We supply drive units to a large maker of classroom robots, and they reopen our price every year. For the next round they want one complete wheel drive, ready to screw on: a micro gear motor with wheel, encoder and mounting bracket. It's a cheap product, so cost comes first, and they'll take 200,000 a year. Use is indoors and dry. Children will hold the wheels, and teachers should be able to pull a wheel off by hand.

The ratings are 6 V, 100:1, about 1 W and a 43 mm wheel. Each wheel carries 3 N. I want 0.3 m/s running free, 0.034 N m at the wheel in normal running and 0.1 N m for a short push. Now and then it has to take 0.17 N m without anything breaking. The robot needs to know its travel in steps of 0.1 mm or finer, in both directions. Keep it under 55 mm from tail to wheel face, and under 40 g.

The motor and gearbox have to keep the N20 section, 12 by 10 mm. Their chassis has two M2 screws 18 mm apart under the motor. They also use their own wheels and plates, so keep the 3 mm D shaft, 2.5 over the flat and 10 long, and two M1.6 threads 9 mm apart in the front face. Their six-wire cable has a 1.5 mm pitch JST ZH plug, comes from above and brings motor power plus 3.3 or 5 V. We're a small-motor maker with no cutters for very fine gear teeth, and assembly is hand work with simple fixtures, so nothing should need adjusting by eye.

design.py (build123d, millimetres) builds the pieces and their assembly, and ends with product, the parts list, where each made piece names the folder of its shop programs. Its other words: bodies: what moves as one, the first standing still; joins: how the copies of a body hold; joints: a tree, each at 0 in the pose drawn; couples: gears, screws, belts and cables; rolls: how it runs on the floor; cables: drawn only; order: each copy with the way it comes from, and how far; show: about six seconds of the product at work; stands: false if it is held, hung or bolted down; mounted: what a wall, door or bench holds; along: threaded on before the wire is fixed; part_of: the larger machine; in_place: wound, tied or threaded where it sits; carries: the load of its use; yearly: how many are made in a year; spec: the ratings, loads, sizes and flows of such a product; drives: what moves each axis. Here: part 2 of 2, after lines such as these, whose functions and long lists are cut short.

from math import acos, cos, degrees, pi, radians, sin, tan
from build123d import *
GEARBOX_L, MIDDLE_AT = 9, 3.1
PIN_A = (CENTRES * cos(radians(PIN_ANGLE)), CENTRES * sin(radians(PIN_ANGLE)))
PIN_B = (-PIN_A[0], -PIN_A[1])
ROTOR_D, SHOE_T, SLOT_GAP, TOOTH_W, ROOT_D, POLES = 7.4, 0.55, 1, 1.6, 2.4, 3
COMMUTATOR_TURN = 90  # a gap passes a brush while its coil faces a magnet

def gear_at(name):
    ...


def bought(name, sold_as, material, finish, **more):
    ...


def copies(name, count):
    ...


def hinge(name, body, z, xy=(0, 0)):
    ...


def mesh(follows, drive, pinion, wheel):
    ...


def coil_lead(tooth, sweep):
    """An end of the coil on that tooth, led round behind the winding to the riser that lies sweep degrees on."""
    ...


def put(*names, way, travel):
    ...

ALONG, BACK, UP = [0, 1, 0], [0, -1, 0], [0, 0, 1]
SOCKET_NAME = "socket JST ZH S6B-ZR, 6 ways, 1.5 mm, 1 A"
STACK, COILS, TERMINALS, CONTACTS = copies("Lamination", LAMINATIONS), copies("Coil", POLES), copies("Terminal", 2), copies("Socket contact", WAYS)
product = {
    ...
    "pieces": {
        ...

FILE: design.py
        **bought("Socket contact", SOCKET_NAME, "brass", "tin", grams=0.015),
        **bought("Magnet disc", "encoder magnet disc 9 x 2.8, bore 1.03, bonded ferrite, 14 poles on its rim", "ferrite", "#26252a plastic", grams=0.7),
    },
    "bodies": {
        "frame": ["Bracket-1"],
        "wheel": ["Output shaft-1", "Output gear-1", "Hub-1", "Tyre-1"],
        "third gear": ["Third gear-1"],
        "second gear": ["Second gear-1"],
        "first gear": ["First gear-1"],
        "rotor": ["Rotor shaft-1", *STACK, *COILS, "Commutator-1", "Varistor-1", "Rotor spacer-1", "Thrust washer-1", "Thrust washer-2", "Motor pinion-1", "Magnet disc-1"],
    },
    "joins": [
        ["Bracket-1", "Can-1", "clamp"],  # its sprung walls hold it until the host's two M2 screws draw it down
        ["Tyre-1", "Hub-1", "snap"],  # the bead holds it sideways; its stretch carries the torque
        ["Hub-1", "Output shaft-1", "press"],
        ["Output gear-1", "Output shaft-1", "press"],
        ["Output bush-1", "Front plate-1", "press"],
        ["Long pin-1", "Rear plate-1", "press"],
        ["Short pin-1", "Middle plate-1", "press"],
        *[[post, "Rear plate-1", "stake"] for post in copies("Post", 2)],
        ["Nose bush-1", "Can-1", "press"],
        *[[magnet, "Can-1", "glue"] for magnet in ("Magnet-1", "South magnet-1")],
        ["Can-1", "End cap-1", "stake"],
        ["Tail bush-1", "End cap-1", "press"],
        *[[terminal, "End cap-1", "press"] for terminal in TERMINALS],
        *[[brush, terminal, "weld"] for brush, terminal in zip(copies("Brush", 2), TERMINALS)],  # two micro spot welds through the bare root of the leaf
        *[[piece, "Rotor shaft-1", "press"] for piece in (*STACK, "Commutator-1", "Rotor spacer-1", *copies("Thrust washer", 2), "Motor pinion-1")],
        ["Magnet disc-1", "Rotor shaft-1", "glue"],  # bonded ferrite bears less interference than its bore strays
        *[[coil, STACK[0], "tie"] for coil in COILS],  # wound round the whole stack, with both ends soldered to risers
        ["Varistor-1", "Commutator-1", "solder"],
        *[[part, "Encoder board-1", "solder"] for part in (*TERMINALS, *copies("Hall sensor", 2), *CONTACTS)],
    ],
    "joints": [
        hinge("wheel", "wheel", GEARBOX_L),
        hinge("third gear", "third gear", gear_at("Third gear"), PIN_B),
        hinge("second gear", "second gear", gear_at("Second gear")),
        hinge("first gear", "first gear", MIDDLE_AT, PIN_A),
        hinge("rotor", "rotor", 0),
    ],
    "couples": [
        mesh("third gear", "wheel", "Third gear", "Output gear"),
        mesh("second gear", "third gear", "Second gear", "Third gear"),
        mesh("first gear", "second gear", "First gear", "Second gear"),
        mesh("rotor", "first gear", "Motor pinion", "First gear"),
    ],
    "drives": [{"joint": "wheel", "by": ["Magnet-1", "Lamination-1"], "rated": 0.034, "peak": 0.12, "speed": 900}],
    # Motor rail: 6 V, 0.55 A stalled, from the host's H-bridge, which also limits the current, brakes and stops it;
    #   socket ways 1 and 6 (1 A each), 0.4 tracks, terminals, brushes, commutator, and the leads below to the three coils in delta.
    # Sensor rail: 3.3 to 5 V, 11 mA, from the host on ways 2 and 5; the Hall latches answer on ways 3 (A) and 4 (B).
    # The host's six-way cable ends at the socket.
    "cables": [coil_lead(k * 360 / POLES, COMMUTATOR_TURN + side * 180 / POLES) for k in range(POLES) for side in (-1, 1)],
    "order": [
        {"put": ["Can-1"]},
        put("Nose bush-1", way=BACK, travel=16),
        put("Magnet-1", "South magnet-1", way=BACK, travel=14),  # up to the dimples; the north one on the side of the plus terminal
        {"group": "core", "steps": [{"put": [STACK[0]]}, *[put(lamination, way=ALONG, travel=1) for lamination in STACK[1:]]]},  # stacked in the die
        {"group": "rotor", "steps": [
            {"put": ["Rotor shaft-1"]},
            put("@core", way=ALONG, travel=13),  # in one stroke, to the fixture's stop
            put("Commutator-1", way=BACK, travel=15),
            *[{"put": [coil], "in_place": "wound"} for coil in COILS],
            put("Varistor-1", way=BACK, travel=13),
            put("Rotor spacer-1", way=ALONG, travel=7),
            put("Thrust washer-1", way=ALONG, travel=5),
            put("Thrust washer-2", way=BACK, travel=10),
        ]},
        *[{"group": f"pole {k}", "steps": [{"put": [f"Terminal-{k}"]}, put(f"Brush-{k}", way=ALONG, travel=2)]} for k in (1, 2)],
        {"group": "cap", "steps": [
            {"put": ["End cap-1"]},
            put("Tail bush-1", way=ALONG, travel=5),
            put("@pole 1", way=ALONG, travel=7),
            put("@pole 2", way=ALONG, travel=7),
            put("@rotor", way=ALONG, travel=12),  # in the open, while a fork holds the brushes apart
        ]},
        put("@cap", way=BACK, travel=18),
        put("Motor pinion-1", way=ALONG, travel=3),  # flush with the shaft's nose, while its tail stands on an anvil
        {"group": "encoder", "steps": [
            {"put": ["Encoder board-1"]},
            put("Hall sensor-1", "Hall sensor-2", way=BACK, travel=3),
            put("Socket-1", *CONTACTS, way=BACK, travel=6),
        ]},
        put("@encoder", way=BACK, travel=9),
        put("Magnet disc-1", way=BACK, travel=6),  # slid on with a drop of adhesive, to a gauge laid on the board; no force goes through the rotor
        {"group": "rear frame", "steps": [
            {"put": ["Rear plate-1"]},
            put("Post-1", "Post-2", "Long pin-1", way=ALONG, travel=3),
        ]},
        put("@rear frame", way=ALONG, travel=4),
        put("Motor screw-1", "Motor screw-2", way=ALONG, travel=11),  # to 0.04 N m: about 130 N each, where the can's thread strips at 350
        put("First gear-1", way=ALONG, travel=10),
        {"group": "middle frame", "steps": [{"put": ["Middle plate-1"]}, put("Short pin-1", way=ALONG, travel=2)]},
        put("@middle frame", way=ALONG, travel=7),
        put("Post sleeve-1", "Post sleeve-2", "Long spacer-1", "Short spacer-1", way=ALONG, travel=6),
        {"group": "output", "steps": [  # built pilot up in a nest, which carries the meshed gears into the box
            {"put": ["Output shaft-1"]},
            put("Output gear-1", way=BACK, travel=6),
            put("Third gear-1", way=BACK, travel=6),
            put("Second gear-1", way=BACK, travel=4),
        ]},
        put("@output", way=ALONG, travel=7),  # teeth and journals are greased before the box is closed
        {"group": "front frame", "steps": [{"put": ["Front plate-1"]}, put("Output bush-1", way=BACK, travel=3)]},
        put("@front frame", way=ALONG, travel=12),
        put("Plate screw-1", "Plate screw-2", way=ALONG, travel=14),
        put("Bracket-1", way=UP, travel=12),
        {"group": "wheel", "steps": [{"put": ["Hub-1"]}, put("Tyre-1", way=ALONG, travel=19)]},
        put("@wheel", way=ALONG, travel=12),
    ],
    "rolls": {"along": [1, 0, 0], "wheels": [["wheel", "Tyre-1"]], "driven_by": "wheel"},
    "carries": [{"on": ["Tyre-1"], "newtons": 3, "way": UP}],  # its share of a small robot
    "show": [{"move": {"wheel": 360}, "seconds": 2.5}, {"move": {"wheel": -90}, "seconds": 2.5}, {"move": {"wheel": 0}, "seconds": 1}],
    "stands": False,
    "mounted": ["Bracket-1"],
    "part_of": "small wheeled robot",
    "spec": {"grams": 33, "volts": 6, "watts": 1, "size": [43, 50, 43], "loads": [{"joint": "wheel", "newton_metres": 0.17}]},
}
